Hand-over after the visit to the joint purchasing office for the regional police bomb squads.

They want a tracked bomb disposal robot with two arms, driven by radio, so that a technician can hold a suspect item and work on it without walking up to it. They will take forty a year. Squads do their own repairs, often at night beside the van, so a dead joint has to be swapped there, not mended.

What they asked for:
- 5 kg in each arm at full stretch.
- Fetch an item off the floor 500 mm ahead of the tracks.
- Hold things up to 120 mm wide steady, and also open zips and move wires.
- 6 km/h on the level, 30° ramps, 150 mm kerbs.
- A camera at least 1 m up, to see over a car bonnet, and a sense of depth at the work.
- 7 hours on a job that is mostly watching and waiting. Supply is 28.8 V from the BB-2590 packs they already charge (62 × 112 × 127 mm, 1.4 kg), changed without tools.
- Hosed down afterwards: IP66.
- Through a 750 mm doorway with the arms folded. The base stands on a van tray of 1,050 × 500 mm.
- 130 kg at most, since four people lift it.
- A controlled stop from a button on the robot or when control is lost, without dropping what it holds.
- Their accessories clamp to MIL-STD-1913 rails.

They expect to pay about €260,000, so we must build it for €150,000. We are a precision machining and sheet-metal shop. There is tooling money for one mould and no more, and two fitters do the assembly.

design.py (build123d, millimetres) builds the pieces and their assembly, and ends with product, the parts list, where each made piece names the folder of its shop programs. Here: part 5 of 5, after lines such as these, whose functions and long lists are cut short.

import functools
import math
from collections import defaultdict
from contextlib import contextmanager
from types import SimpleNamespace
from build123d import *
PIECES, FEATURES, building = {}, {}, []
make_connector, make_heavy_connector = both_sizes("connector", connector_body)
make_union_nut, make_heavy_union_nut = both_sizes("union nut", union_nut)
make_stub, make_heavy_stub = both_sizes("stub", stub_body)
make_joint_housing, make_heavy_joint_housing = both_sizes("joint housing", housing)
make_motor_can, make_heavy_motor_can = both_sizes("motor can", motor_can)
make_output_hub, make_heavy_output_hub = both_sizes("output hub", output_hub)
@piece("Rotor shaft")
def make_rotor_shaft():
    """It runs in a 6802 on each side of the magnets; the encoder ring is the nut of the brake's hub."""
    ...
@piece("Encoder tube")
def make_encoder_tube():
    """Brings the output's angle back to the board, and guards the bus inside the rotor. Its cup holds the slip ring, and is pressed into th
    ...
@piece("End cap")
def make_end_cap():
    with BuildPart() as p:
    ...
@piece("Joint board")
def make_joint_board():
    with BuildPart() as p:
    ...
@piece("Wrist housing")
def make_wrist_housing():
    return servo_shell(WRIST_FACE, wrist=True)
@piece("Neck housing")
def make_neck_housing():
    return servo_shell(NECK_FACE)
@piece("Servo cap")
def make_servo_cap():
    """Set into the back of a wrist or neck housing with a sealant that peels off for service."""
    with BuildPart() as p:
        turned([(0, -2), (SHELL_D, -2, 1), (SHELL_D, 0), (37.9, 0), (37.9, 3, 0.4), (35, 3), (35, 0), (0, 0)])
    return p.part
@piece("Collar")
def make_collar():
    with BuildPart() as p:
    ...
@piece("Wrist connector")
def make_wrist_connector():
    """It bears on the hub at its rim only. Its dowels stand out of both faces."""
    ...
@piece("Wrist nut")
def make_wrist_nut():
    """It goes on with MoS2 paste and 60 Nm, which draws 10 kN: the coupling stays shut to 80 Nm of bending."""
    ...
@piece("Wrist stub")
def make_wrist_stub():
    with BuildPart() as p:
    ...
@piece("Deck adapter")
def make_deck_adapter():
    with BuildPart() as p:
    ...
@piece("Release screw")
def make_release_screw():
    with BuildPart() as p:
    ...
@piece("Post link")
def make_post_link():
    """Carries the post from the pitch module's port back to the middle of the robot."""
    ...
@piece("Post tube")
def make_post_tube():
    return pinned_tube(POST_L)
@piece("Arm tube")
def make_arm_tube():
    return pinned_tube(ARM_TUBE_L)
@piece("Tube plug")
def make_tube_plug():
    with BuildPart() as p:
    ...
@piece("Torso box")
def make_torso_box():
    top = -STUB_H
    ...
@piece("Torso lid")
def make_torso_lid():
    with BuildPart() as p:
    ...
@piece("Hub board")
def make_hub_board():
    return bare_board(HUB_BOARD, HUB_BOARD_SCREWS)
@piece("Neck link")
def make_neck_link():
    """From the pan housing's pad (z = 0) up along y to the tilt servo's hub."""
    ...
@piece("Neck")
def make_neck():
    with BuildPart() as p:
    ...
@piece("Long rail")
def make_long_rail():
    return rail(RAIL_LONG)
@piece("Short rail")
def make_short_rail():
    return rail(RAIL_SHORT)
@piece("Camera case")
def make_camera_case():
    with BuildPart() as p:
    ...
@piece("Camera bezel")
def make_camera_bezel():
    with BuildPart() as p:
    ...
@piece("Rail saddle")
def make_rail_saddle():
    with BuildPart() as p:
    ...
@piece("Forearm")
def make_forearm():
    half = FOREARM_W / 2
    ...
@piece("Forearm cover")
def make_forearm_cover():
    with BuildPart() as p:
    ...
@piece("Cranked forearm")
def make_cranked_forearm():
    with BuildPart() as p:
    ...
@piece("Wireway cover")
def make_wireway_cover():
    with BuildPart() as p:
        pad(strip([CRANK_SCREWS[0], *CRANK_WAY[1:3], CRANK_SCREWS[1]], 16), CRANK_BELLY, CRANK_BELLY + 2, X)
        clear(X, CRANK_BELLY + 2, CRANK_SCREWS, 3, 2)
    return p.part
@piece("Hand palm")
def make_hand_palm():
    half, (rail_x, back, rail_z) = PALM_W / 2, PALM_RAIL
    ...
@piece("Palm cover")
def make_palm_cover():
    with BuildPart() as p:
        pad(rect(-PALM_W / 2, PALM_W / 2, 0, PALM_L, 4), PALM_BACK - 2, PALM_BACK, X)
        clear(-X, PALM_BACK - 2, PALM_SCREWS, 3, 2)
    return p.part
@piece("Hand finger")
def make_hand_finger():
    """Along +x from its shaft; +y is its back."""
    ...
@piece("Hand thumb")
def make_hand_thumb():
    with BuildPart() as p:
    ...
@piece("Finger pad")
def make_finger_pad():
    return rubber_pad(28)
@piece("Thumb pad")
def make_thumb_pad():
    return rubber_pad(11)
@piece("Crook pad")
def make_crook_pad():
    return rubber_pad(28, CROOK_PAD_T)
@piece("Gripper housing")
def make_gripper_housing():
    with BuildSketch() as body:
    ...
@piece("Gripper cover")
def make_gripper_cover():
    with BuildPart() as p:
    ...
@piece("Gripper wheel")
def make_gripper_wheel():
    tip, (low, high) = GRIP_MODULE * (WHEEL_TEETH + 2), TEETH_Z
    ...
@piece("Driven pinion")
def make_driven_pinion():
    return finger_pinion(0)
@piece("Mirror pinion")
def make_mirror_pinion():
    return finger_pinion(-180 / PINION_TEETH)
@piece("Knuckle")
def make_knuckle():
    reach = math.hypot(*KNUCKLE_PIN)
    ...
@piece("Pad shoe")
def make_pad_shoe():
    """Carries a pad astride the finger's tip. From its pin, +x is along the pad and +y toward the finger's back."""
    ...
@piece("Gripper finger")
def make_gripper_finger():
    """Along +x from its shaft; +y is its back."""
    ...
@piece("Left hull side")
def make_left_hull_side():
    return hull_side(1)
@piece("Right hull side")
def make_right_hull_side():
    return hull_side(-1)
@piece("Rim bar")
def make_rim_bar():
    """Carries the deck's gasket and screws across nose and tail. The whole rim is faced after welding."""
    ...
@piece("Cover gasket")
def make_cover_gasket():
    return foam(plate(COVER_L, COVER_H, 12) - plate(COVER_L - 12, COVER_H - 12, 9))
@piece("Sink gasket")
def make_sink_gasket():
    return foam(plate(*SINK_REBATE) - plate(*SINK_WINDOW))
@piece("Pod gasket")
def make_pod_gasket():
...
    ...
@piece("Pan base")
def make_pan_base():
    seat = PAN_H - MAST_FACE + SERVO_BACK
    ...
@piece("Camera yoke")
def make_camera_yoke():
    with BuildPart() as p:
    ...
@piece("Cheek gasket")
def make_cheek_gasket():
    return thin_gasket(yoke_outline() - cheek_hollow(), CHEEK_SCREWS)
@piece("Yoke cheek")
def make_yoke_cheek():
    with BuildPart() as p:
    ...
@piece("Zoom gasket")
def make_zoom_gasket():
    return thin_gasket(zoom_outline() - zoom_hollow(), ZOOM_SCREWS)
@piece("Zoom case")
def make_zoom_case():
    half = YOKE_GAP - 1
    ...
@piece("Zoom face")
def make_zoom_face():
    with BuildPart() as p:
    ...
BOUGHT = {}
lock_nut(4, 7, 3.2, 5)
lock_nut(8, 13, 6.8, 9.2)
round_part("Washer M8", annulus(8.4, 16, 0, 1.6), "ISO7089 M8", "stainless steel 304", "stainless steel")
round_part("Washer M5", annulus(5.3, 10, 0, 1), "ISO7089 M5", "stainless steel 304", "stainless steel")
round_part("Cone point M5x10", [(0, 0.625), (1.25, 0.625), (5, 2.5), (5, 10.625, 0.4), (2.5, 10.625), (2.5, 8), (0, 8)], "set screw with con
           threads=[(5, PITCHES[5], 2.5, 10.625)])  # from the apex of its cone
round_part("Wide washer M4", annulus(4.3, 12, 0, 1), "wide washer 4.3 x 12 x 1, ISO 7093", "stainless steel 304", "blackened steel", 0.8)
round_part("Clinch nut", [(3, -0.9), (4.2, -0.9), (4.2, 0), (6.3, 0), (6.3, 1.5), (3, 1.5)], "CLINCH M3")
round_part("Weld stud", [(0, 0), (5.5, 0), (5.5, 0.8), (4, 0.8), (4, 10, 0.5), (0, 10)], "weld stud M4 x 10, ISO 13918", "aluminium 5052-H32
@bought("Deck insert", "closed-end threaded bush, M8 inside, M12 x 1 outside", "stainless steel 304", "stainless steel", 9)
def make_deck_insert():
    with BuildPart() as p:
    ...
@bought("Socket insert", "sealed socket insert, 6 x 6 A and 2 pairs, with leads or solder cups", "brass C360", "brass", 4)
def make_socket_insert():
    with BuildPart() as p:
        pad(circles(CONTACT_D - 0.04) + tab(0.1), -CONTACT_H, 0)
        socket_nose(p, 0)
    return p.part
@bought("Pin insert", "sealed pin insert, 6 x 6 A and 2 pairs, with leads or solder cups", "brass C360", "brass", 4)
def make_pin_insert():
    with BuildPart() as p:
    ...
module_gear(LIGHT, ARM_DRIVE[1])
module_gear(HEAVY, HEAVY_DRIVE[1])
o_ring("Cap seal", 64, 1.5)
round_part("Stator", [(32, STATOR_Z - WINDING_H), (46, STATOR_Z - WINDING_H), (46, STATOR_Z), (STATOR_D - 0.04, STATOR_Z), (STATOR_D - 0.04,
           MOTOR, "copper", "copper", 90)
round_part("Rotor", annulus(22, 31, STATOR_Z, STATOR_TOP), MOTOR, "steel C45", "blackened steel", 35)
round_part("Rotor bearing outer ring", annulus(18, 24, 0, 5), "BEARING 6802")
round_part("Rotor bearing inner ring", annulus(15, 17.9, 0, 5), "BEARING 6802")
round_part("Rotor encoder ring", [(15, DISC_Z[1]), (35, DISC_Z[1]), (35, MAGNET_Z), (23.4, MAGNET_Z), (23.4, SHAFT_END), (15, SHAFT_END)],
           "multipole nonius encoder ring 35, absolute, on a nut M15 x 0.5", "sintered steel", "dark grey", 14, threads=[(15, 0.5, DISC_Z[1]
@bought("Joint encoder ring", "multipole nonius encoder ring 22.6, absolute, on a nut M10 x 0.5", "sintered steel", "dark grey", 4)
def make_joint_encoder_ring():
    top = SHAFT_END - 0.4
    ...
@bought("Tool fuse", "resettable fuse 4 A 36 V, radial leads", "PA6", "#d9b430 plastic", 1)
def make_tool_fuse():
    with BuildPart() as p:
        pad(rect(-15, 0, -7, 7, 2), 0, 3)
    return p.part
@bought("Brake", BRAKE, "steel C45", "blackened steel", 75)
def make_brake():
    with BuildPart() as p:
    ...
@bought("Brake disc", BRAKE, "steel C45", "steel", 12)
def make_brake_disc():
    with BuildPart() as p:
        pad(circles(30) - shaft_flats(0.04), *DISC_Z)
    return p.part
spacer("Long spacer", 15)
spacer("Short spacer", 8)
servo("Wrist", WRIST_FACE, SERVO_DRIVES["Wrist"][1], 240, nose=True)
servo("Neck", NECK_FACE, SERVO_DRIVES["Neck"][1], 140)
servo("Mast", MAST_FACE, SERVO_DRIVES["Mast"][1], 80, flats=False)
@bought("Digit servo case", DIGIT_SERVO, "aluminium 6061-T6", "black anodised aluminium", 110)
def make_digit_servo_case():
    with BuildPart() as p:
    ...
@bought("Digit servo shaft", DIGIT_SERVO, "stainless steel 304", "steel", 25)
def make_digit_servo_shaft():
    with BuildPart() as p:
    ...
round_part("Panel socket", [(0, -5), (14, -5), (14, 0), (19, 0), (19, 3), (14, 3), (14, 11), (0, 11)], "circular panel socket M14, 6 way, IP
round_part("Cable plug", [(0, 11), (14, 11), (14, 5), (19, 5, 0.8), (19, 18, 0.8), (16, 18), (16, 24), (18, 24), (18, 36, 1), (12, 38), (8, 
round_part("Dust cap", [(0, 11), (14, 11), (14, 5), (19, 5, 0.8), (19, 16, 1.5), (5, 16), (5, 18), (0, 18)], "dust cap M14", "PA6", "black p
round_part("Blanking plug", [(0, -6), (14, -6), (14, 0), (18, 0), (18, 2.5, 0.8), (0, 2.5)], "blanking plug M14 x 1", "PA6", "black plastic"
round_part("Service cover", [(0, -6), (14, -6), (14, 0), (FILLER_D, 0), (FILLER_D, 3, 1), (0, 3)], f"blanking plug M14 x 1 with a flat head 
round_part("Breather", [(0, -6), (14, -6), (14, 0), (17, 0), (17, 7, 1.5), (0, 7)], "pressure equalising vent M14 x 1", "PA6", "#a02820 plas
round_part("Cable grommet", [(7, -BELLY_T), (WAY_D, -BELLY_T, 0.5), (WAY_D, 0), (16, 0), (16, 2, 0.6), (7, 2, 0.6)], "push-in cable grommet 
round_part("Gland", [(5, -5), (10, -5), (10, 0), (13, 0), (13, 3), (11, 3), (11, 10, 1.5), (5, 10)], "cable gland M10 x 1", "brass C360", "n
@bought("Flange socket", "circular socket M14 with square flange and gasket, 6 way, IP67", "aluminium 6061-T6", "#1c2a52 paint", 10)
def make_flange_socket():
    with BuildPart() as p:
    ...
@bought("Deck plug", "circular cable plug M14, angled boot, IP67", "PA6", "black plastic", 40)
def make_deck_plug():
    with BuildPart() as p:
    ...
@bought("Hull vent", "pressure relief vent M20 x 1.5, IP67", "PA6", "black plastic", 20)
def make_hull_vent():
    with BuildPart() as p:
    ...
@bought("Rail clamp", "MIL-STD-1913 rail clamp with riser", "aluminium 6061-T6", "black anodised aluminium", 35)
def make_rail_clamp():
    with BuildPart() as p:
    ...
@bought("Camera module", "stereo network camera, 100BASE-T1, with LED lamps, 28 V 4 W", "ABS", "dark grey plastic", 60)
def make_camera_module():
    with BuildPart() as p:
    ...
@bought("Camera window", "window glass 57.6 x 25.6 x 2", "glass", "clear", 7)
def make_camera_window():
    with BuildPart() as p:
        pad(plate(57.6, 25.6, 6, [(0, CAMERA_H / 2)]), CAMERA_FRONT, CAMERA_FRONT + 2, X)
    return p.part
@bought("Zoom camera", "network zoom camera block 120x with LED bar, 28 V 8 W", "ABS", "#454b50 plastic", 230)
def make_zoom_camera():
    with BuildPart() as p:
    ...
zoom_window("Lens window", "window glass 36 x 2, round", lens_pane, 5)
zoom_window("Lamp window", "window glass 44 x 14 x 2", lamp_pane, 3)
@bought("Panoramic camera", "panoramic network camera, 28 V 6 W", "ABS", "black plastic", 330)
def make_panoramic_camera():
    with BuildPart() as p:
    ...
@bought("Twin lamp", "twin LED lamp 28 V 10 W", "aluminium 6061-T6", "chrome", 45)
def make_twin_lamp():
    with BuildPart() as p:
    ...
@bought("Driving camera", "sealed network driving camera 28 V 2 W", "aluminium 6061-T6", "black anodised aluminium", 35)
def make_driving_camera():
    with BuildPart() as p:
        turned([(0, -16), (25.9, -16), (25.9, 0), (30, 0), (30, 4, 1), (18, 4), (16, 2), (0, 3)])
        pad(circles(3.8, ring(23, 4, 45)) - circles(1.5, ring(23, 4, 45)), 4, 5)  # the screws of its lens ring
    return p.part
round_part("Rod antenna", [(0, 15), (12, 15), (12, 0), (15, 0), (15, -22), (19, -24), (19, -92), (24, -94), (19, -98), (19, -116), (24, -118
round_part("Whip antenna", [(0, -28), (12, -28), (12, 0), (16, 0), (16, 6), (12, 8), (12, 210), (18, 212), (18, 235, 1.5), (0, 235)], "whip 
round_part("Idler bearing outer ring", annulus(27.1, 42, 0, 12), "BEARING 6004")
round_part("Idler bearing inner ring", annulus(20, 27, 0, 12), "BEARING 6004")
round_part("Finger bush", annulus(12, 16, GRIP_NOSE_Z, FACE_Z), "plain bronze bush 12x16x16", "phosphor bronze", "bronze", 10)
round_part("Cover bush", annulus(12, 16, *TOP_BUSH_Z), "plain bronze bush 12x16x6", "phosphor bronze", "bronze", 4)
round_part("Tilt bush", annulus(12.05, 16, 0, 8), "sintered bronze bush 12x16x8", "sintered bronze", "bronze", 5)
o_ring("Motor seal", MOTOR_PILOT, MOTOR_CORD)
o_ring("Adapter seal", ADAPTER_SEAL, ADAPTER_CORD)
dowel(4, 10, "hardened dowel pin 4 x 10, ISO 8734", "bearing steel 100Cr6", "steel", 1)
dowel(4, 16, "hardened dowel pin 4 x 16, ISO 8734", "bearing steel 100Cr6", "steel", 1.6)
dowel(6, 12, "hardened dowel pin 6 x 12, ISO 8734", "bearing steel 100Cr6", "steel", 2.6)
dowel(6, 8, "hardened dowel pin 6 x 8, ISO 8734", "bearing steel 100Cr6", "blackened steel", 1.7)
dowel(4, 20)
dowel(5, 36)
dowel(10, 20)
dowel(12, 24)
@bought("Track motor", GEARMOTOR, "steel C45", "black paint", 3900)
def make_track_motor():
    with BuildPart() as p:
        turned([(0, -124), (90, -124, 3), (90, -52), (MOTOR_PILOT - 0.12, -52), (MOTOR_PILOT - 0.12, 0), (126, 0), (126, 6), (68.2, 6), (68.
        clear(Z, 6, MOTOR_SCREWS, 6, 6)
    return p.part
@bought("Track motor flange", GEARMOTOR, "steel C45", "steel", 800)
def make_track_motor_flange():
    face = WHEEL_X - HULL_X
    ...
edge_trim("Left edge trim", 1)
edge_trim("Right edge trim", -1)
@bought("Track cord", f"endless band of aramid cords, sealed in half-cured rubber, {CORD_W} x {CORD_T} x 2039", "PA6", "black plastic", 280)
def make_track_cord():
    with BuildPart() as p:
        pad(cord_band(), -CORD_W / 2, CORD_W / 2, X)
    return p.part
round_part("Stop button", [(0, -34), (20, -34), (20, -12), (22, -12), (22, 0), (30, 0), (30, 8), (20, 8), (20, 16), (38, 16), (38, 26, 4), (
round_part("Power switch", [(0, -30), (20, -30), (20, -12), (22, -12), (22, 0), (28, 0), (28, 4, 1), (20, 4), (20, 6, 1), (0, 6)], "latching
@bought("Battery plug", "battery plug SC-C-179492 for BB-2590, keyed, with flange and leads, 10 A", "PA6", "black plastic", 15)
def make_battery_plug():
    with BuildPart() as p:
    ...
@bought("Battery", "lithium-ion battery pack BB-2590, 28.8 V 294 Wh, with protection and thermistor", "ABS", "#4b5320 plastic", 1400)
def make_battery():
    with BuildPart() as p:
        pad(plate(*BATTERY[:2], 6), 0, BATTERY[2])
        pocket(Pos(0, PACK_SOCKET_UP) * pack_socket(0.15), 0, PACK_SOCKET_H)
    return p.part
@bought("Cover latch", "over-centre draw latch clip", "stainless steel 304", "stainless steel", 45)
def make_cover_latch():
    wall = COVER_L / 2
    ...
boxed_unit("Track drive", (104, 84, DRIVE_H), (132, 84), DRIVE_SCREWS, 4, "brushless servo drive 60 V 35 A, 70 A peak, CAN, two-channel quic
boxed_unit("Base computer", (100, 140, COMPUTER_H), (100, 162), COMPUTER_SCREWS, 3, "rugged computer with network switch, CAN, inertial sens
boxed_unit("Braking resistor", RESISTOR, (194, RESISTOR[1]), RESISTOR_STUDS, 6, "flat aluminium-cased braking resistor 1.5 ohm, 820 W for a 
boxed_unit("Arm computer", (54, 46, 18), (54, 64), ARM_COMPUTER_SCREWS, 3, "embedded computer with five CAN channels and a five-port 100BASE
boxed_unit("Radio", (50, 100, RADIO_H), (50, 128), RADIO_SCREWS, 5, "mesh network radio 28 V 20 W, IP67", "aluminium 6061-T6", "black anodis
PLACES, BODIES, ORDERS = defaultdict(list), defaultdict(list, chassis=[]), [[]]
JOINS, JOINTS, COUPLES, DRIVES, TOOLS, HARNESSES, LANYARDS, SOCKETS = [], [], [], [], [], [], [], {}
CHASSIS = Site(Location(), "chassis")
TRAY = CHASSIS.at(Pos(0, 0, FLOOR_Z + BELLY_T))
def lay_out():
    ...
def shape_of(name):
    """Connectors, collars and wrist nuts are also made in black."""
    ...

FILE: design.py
def copies(name):
    return [place * PIECES[shape_of(name)]() for place in PLACES[name]]


# ======== Materials and finishes of the made pieces
TAN, BLACK, SILVER = "#c9a373 paint", "#1c1c1f anodised aluminium", "#c4c6c8 anodised aluminium"
MADE = {name: (material, finish) for material, finish, names in [
    ("aluminium 6061-T6", TAN, ["Joint housing", "Motor can", "End cap", "Left hull side", "Right hull side", "Rim bar", "Deck", "Lamp pod", "Battery cover", "Heat sink", "Pan base", "Camera yoke", "Yoke cheek", "Zoom case", "Zoom face"]),
    ("aluminium 6061-T6", BLACK, ["Wrist housing", "Neck housing", "Black collar", "Servo cap", "Post link", "Post tube", "Arm tube", "Tube plug", "Torso box", "Torso lid", "Neck link", "Neck", "Long rail", "Short rail", "Camera case", "Camera bezel",
                                  "Rail saddle", "Forearm", "Forearm cover", "Cranked forearm", "Hand palm", "Gripper housing", "Gripper cover", "Sprocket wheel", "Idler", "Mast tube", "Mast socket", "Mast plate", "Camera stalk"]),
    ("aluminium 6061-T6", SILVER, ["Collar", "Jack block"]),
    ("aluminium 6061-T6", "aluminium", ["Encoder tube"]),
    ("aluminium 7075-T6", "black paint", ["Black connector", "Black heavy connector"]),
    ("aluminium 7075-T6", TAN, ["Connector", "Heavy connector", "Heavy joint housing", "Heavy motor can"]),
    ("aluminium 7075-T6", BLACK, ["Stub", "Heavy stub", "Wrist stub", "Wrist connector", "Black wrist nut", "Deck adapter", "Hand finger", "Hand thumb", "Knuckle", "Gripper finger", "Pad shoe"]),
    ("aluminium 7075-T6", SILVER, ["Output hub", "Heavy output hub", "Union nut", "Heavy union nut", "Wrist nut", "Tension slide", "Slide gib", "Star sleeve", "Axle"]),
    ("aluminium 5052-H32", TAN, ["Belly", "Left fender", "Right fender", "Fender web"]),
    ("aluminium 5052-H32", BLACK, ["Wireway cover", "Palm cover", "Lamp bezel"]),
    ("aluminium 5052-H32", "aluminium", ["Battery cradle", "Electronics tray", "Lacing bridge"]),
    ("stainless steel 303", "stainless steel", ["Rotor shaft", "Release screw", "Axle cap"]),
    ("case-hardening steel 16MnCr5", "blackened steel", ["Gripper wheel", "Driven pinion", "Mirror pinion"]),
    ("alloy steel 42CrMo4", "zinc steel", ["Tension axle"]),
    ("acetal (POM)", "black plastic", ["Drive star", "Skid rail"]),
    ("PA12", "black plastic", ["Battery sleeve"]),
    ("rubber NR", "black rubber", ["Track"]),
    ("rubber EPDM", "black rubber", ["Deck gasket", "Cheek gasket", "Zoom gasket", "Finger pad", "Thumb pad", "Crook pad"]),
    ("foam", "black foam", ["Battery pad", "Cover gasket", "Sink gasket", "Pod gasket"]),
    ("FR4", "green", ["Joint board", "Hub board", "Power board"]),
] for name in names}


def listing(name):
    threads = FEATURES[shape_of(name)]["threads"] if "screw M" not in name else []
    kind = BOUGHT.get(name) or {"folder": shape_of(name).lower().replace(" ", "_"), "material": MADE[name][0], "finish": MADE[name][1]}
    return kind | ({"threads": threads} if threads else {})


SHOW = [
    {"move": {"left track": 120, "right track": 120, "mast pan": 50, "mast tilt": -20, "head pan": 30, "left grip": -4.5}, "seconds": 1.4},
    {"move": {"torso turn": 12, "post pitch": -2, "head pan": 0, "head tilt": 15, "mast pan": 0, "left shoulder swing": -12, "left upper arm roll": 15, "left elbow": -15, "left forearm roll": 50, "right shoulder pitch": -10, "right shoulder swing": -10, "right finger": 20}, "seconds": 1.5},
    {"move": {"left grip": 2.7, "right elbow": 15, "right upper arm roll": 15, "right forearm roll": 25, "right wrist bend": -20, "right wrist roll": 90, "right finger": -17, "right thumb": -57}, "seconds": 1.3},
    {"move": {"post pitch": 25, "torso turn": -25, "left shoulder pitch": -30, "right shoulder pitch": 30, "left shoulder swing": 15, "right shoulder swing": -25, "left forearm roll": 0, "head tilt": 0, "mast tilt": 0, "left track": 0, "right track": 0}, "seconds": 1.8},
]

if __name__ == "__main__":
    lay_out()
    assembly = Compound(children=[
        *copies("Belly"),  # Belly
        *copies("Weld stud"),  # Weld stud
        *copies("Right hull side"),  # Right hull side
        *copies("Left hull side"),  # Left hull side
        *copies("Rim bar"),  # Rim bar
        *copies("Electronics tray"),  # Electronics tray
        *copies("Clinch nut"),  # Clinch nut
        *copies("Wide washer M4"),  # Wide washer M4
        *copies("Lock nut M4"),  # Lock nut M4
        *copies("Short spacer"),  # Short spacer
        *copies("Power board"),  # Power board
        *copies("Button screw M3x6"),  # Button screw M3x6
        *copies("Base computer"),  # Base computer
        *copies("Button screw M3x8"),  # Button screw M3x8
        *copies("Lacing bridge"),  # Lacing bridge
        *copies("Braking resistor"),  # Braking resistor
        *copies("Lamp pod"),  # Lamp pod
        *copies("Pod gasket"),  # Pod gasket
        *copies("Cap screw M5x12"),  # Cap screw M5x12
        *copies("Cable grommet"),  # Cable grommet
        *copies("Twin lamp"),  # Twin lamp
        *copies("Driving camera"),  # Driving camera
        *copies("Lamp bezel"),  # Lamp bezel
        *copies("Button screw M4x10"),  # Button screw M4x10
        *copies("Hull vent"),  # Hull vent
        *copies("Button screw M8x16"),  # Button screw M8x16
        *copies("Lock nut M8"),  # Lock nut M8
        *copies("Motor seal"),  # Motor seal
        *copies("Track motor"),  # Track motor
        *copies("Track motor flange"),  # Track motor flange
        *copies("Button screw M6x12"),  # Button screw M6x12
        *copies("Sink gasket"),  # Sink gasket
        *copies("Heat sink"),  # Heat sink
        *copies("Track drive"),  # Track drive
        *copies("Button screw M4x8"),  # Button screw M4x8
        *copies("Battery cradle"),  # Battery cradle
        *copies("Battery plug"),  # Battery plug
        *copies("Flat screw M3x8"),  # Flat screw M3x8
        *copies("Button screw M5x10"),  # Button screw M5x10
        *copies("Battery sleeve"),  # Battery sleeve
        *copies("Flat screw M4x8"),  # Flat screw M4x8
        *copies("Battery"),  # Battery
        *copies("Cover gasket"),  # Cover gasket
        *copies("Battery cover"),  # Battery cover
        *copies("Battery pad"),  # Battery pad
        *copies("Cover latch"),  # Cover latch
        *copies("Deck gasket"),  # Deck gasket
        *copies("Deck"),  # Deck
        *copies("Panel socket"),  # Panel socket
        *copies("Dust cap"),  # Dust cap
        *copies("Stop button"),  # Stop button
        *copies("Power switch"),  # Power switch
        *copies("Deck insert"),  # Deck insert
        *copies("Dowel 10x20"),  # Dowel 10x20
        *copies("Adapter seal"),  # Adapter seal
        *copies("Deck adapter"),  # Deck adapter
        *copies("Release screw"),  # Release screw
        *copies("Pin insert"),  # Pin insert
        *copies("Black heavy connector"),  # Black heavy connector
        *copies("Heavy friction shim"),  # Heavy friction shim
        *copies("Heavy union nut"),  # Heavy union nut
        *copies("Cap screw M6x16"),  # Cap screw M6x16
        *copies("Cap screw M5x16"),  # Cap screw M5x16
        *copies("Radio"),  # Radio
        *copies("Button screw M5x8"),  # Button screw M5x8
        *copies("Fender web"),  # Fender web
        *copies("Right fender"),  # Right fender
        *copies("Right edge trim"),  # Right edge trim
        *copies("Left fender"),  # Left fender
        *copies("Left edge trim"),  # Left edge trim
        *copies("Set screw M8x35"),  # Set screw M8x35
        *copies("Tension slide"),  # Tension slide
        *copies("Slide gib"),  # Slide gib
        *copies("Flat screw M5x16"),  # Flat screw M5x16
        *copies("Washer M8"),  # Washer M8
        *copies("Jack block"),  # Jack block
        *copies("Set screw M6x30"),  # Set screw M6x30
        *copies("Cap screw M5x20"),  # Cap screw M5x20
        *copies("Tension axle"),  # Tension axle
        *copies("Axle"),  # Axle
        *copies("Sprocket wheel"),  # Sprocket wheel
        *copies("Track cord"),  # Track cord
        *copies("Track"),  # Track
        *copies("Idler"),  # Idler
        *copies("Idler bearing outer ring"),  # Idler bearing outer ring
        *copies("Idler bearing inner ring"),  # Idler bearing inner ring
        *copies("Skid rail"),  # Skid rail
        *copies("Axle cap"),  # Axle cap
        *copies("Button screw M8x12"),  # Button screw M8x12
        *copies("Drive star"),  # Drive star
        *copies("Star sleeve"),  # Star sleeve
        *copies("Cap screw M8x90"),  # Cap screw M8x90
        *copies("Mast socket"),  # Mast socket
        *copies("Mast tube"),  # Mast tube
        *copies("Mast plate"),  # Mast plate
        *copies("Pan base"),  # Pan base
        *copies("Mast servo case"),  # Mast servo case
        *copies("Mast servo hub"),  # Mast servo hub
        *copies("Gland"),  # Gland
        *copies("Camera yoke"),  # Camera yoke
        *copies("Zoom case"),  # Zoom case
        *copies("Tilt bush"),  # Tilt bush
        *copies("Dowel 12x24"),  # Dowel 12x24
        *copies("Cap screw M3x10"),  # Cap screw M3x10
        *copies("Zoom camera"),  # Zoom camera
        *copies("Button screw M3x12"),  # Button screw M3x12
        *copies("Zoom gasket"),  # Zoom gasket
        *copies("Zoom face"),  # Zoom face
        *copies("Lens window"),  # Lens window
        *copies("Lamp window"),  # Lamp window
        *copies("Button screw M3x10"),  # Button screw M3x10
        *copies("Cheek gasket"),  # Cheek gasket
        *copies("Yoke cheek"),  # Yoke cheek
        *copies("Cap screw M4x20"),  # Cap screw M4x20
        *copies("Rod antenna"),  # Rod antenna
        *copies("Whip antenna"),  # Whip antenna
        *copies("Camera stalk"),  # Camera stalk
        *copies("Panoramic camera"),  # Panoramic camera
        *copies("Deck plug"),  # Deck plug
        *copies("Heavy joint housing"),  # Heavy joint housing
        *copies("Heavy lip seal"),  # Heavy lip seal
        *copies("Service cover"),  # Service cover
        *copies("Heavy roller outer ring"),  # Heavy roller outer ring
        *copies("Heavy roller inner ring"),  # Heavy roller inner ring
        *copies("Heavy motor can"),  # Heavy motor can
        *copies("Dowel 4x10"),  # Dowel 4x10
        *copies("Dowel 6x12"),  # Dowel 6x12
        *copies("Stator"),  # Stator
        *copies("Rotor bearing outer ring"),  # Rotor bearing outer ring
        *copies("Rotor bearing inner ring"),  # Rotor bearing inner ring
        *copies("Rotor shaft"),  # Rotor shaft
        *copies("Rotor"),  # Rotor
        *copies("Brake"),  # Brake
        *copies("Brake disc"),  # Brake disc
        *copies("Cap screw M4x8"),  # Cap screw M4x8
        *copies("Rotor encoder ring"),  # Rotor encoder ring
        *copies("Heavy reducer ring"),  # Heavy reducer ring
        *copies("Heavy reducer carrier"),  # Heavy reducer carrier
        *copies("Heavy reducer sun"),  # Heavy reducer sun
        *copies("Cap screw M4x35"),  # Cap screw M4x35
        *copies("Heavy can seal"),  # Heavy can seal
        *copies("Cap screw M4x12"),  # Cap screw M4x12
        *copies("Heavy output hub"),  # Heavy output hub
        *copies("Heavy slip ring case"),  # Heavy slip ring case
        *copies("Heavy slip ring core"),  # Heavy slip ring core
        *copies("Encoder tube"),  # Encoder tube
        *copies("Cap screw M6x20"),  # Cap screw M6x20
        *copies("Joint encoder ring"),  # Joint encoder ring
        *copies("Heavy connector"),  # Heavy connector
        *copies("Joint board"),  # Joint board
        *copies("Long spacer"),  # Long spacer
        *copies("End cap"),  # End cap
        *copies("Cap seal"),  # Cap seal
        *copies("Set screw M4x3"),  # Set screw M4x3
        *copies("Post link"),  # Post link
        *copies("Heavy stub"),  # Heavy stub
        *copies("Cap screw M6x12"),  # Cap screw M6x12
        *copies("Socket insert"),  # Socket insert
        *copies("Blanking plug"),  # Blanking plug
        *copies("Breather"),  # Breather
        *copies("Post tube"),  # Post tube
        *copies("Dowel 6x8"),  # Dowel 6x8
        *copies("Tube plug"),  # Tube plug
        *copies("Torso box"),  # Torso box
        *copies("Hub board"),  # Hub board
        *copies("Arm computer"),  # Arm computer
        *copies("Stub"),  # Stub
        *copies("Set screw M10x8"),  # Set screw M10x8
        *copies("Flange socket"),  # Flange socket
        *copies("Torso lid"),  # Torso lid
        *copies("Black collar"),  # Black collar
        *copies("Cap screw M3x12"),  # Cap screw M3x12
        *copies("Neck housing"),  # Neck housing
        *copies("Neck servo case"),  # Neck servo case
        *copies("Neck servo hub"),  # Neck servo hub
        *copies("Neck link"),  # Neck link
        *copies("Cap screw M3x20"),  # Cap screw M3x20
        *copies("Neck"),  # Neck
        *copies("Servo cap"),  # Servo cap
        *copies("Short rail"),  # Short rail
        *copies("Cone point M5x10"),  # Cone point M5x10
        *copies("Cap screw M4x10"),  # Cap screw M4x10
        *copies("Camera case"),  # Camera case
        *copies("Camera module"),  # Camera module
        *copies("Rail clamp"),  # Rail clamp
        *copies("Cap screw M3x16"),  # Cap screw M3x16
        *copies("Camera bezel"),  # Camera bezel
        *copies("Camera window"),  # Camera window
        *copies("Cable plug"),  # Cable plug
        *copies("Joint housing"),  # Joint housing
        *copies("Lip seal"),  # Lip seal
        *copies("Roller outer ring"),  # Roller outer ring
        *copies("Roller inner ring"),  # Roller inner ring
        *copies("Motor can"),  # Motor can
        *copies("Reducer ring"),  # Reducer ring
        *copies("Reducer carrier"),  # Reducer carrier
        *copies("Reducer sun"),  # Reducer sun
        *copies("Can seal"),  # Can seal
        *copies("Output hub"),  # Output hub
        *copies("Slip ring case"),  # Slip ring case
        *copies("Slip ring core"),  # Slip ring core
        *copies("Connector"),  # Connector
        *copies("Friction shim"),  # Friction shim
        *copies("Union nut"),  # Union nut
        *copies("Arm tube"),  # Arm tube
        *copies("Rail saddle"),  # Rail saddle
        *copies("Button screw M5x6"),  # Button screw M5x6
        *copies("Button screw M4x5"),  # Button screw M4x5
        *copies("Long rail"),  # Long rail
        *copies("Black connector"),  # Black connector
        *copies("Cranked forearm"),  # Cranked forearm
        *copies("Tool fuse"),  # Tool fuse
        *copies("Wrist stub"),  # Wrist stub
        *copies("Wrist housing"),  # Wrist housing
        *copies("Wrist servo case"),  # Wrist servo case
        *copies("Wrist servo hub"),  # Wrist servo hub
        *copies("Wrist connector"),  # Wrist connector
        *copies("Dowel 4x16"),  # Dowel 4x16
        *copies("Black wrist nut"),  # Black wrist nut
        *copies("Wireway cover"),  # Wireway cover
        *copies("Wrist nut"),  # Wrist nut
        *copies("Hand palm"),  # Hand palm
        *copies("Digit servo case"),  # Digit servo case
        *copies("Digit servo shaft"),  # Digit servo shaft
        *copies("Flat screw M3x10"),  # Flat screw M3x10
        *copies("Hand finger"),  # Hand finger
        *copies("Finger pad"),  # Finger pad
        *copies("Hand thumb"),  # Hand thumb
        *copies("Thumb pad"),  # Thumb pad
        *copies("Palm cover"),  # Palm cover
        *copies("Forearm"),  # Forearm
        *copies("Forearm cover"),  # Forearm cover
        *copies("Washer M5"),  # Washer M5
        *copies("Gripper housing"),  # Gripper housing
        *copies("Gripper wheel"),  # Gripper wheel
        *copies("Finger bush"),  # Finger bush
        *copies("Driven pinion"),  # Driven pinion
        *copies("Gripper finger"),  # Gripper finger
        *copies("Pad shoe"),  # Pad shoe
        *copies("Dowel 4x20"),  # Dowel 4x20
        *copies("Crook pad"),  # Crook pad
        *copies("Dowel 5x36"),  # Dowel 5x36
        *copies("Knuckle"),  # Knuckle
        *copies("Mirror pinion"),  # Mirror pinion
        *copies("Gripper cover"),  # Gripper cover
        *copies("Cover bush"),  # Cover bush
        *copies("Cap screw M3x25"),  # Cap screw M3x25
    ])
    product = {
        "name": "Dual-arm tracked bomb disposal robot",
        "yearly": 40,
        "pieces": {name: listing(name) for name in PLACES},
        "bodies": BODIES,
        "joins": JOINS,
        "joints": JOINTS,
        "couples": COUPLES,
        "drives": DRIVES,
        "tools": TOOLS,
        "harnesses": HARNESSES,
        "cables": LANYARDS,
        "order": ORDERS[0],
        "show": SHOW,
        "spec": {"grams": 103000, "volts": 28.8, "ip": 66, "run_hours": 7},  # chassis 70 kg, upper body estimated at 33; IP66 holds for the base only
    }
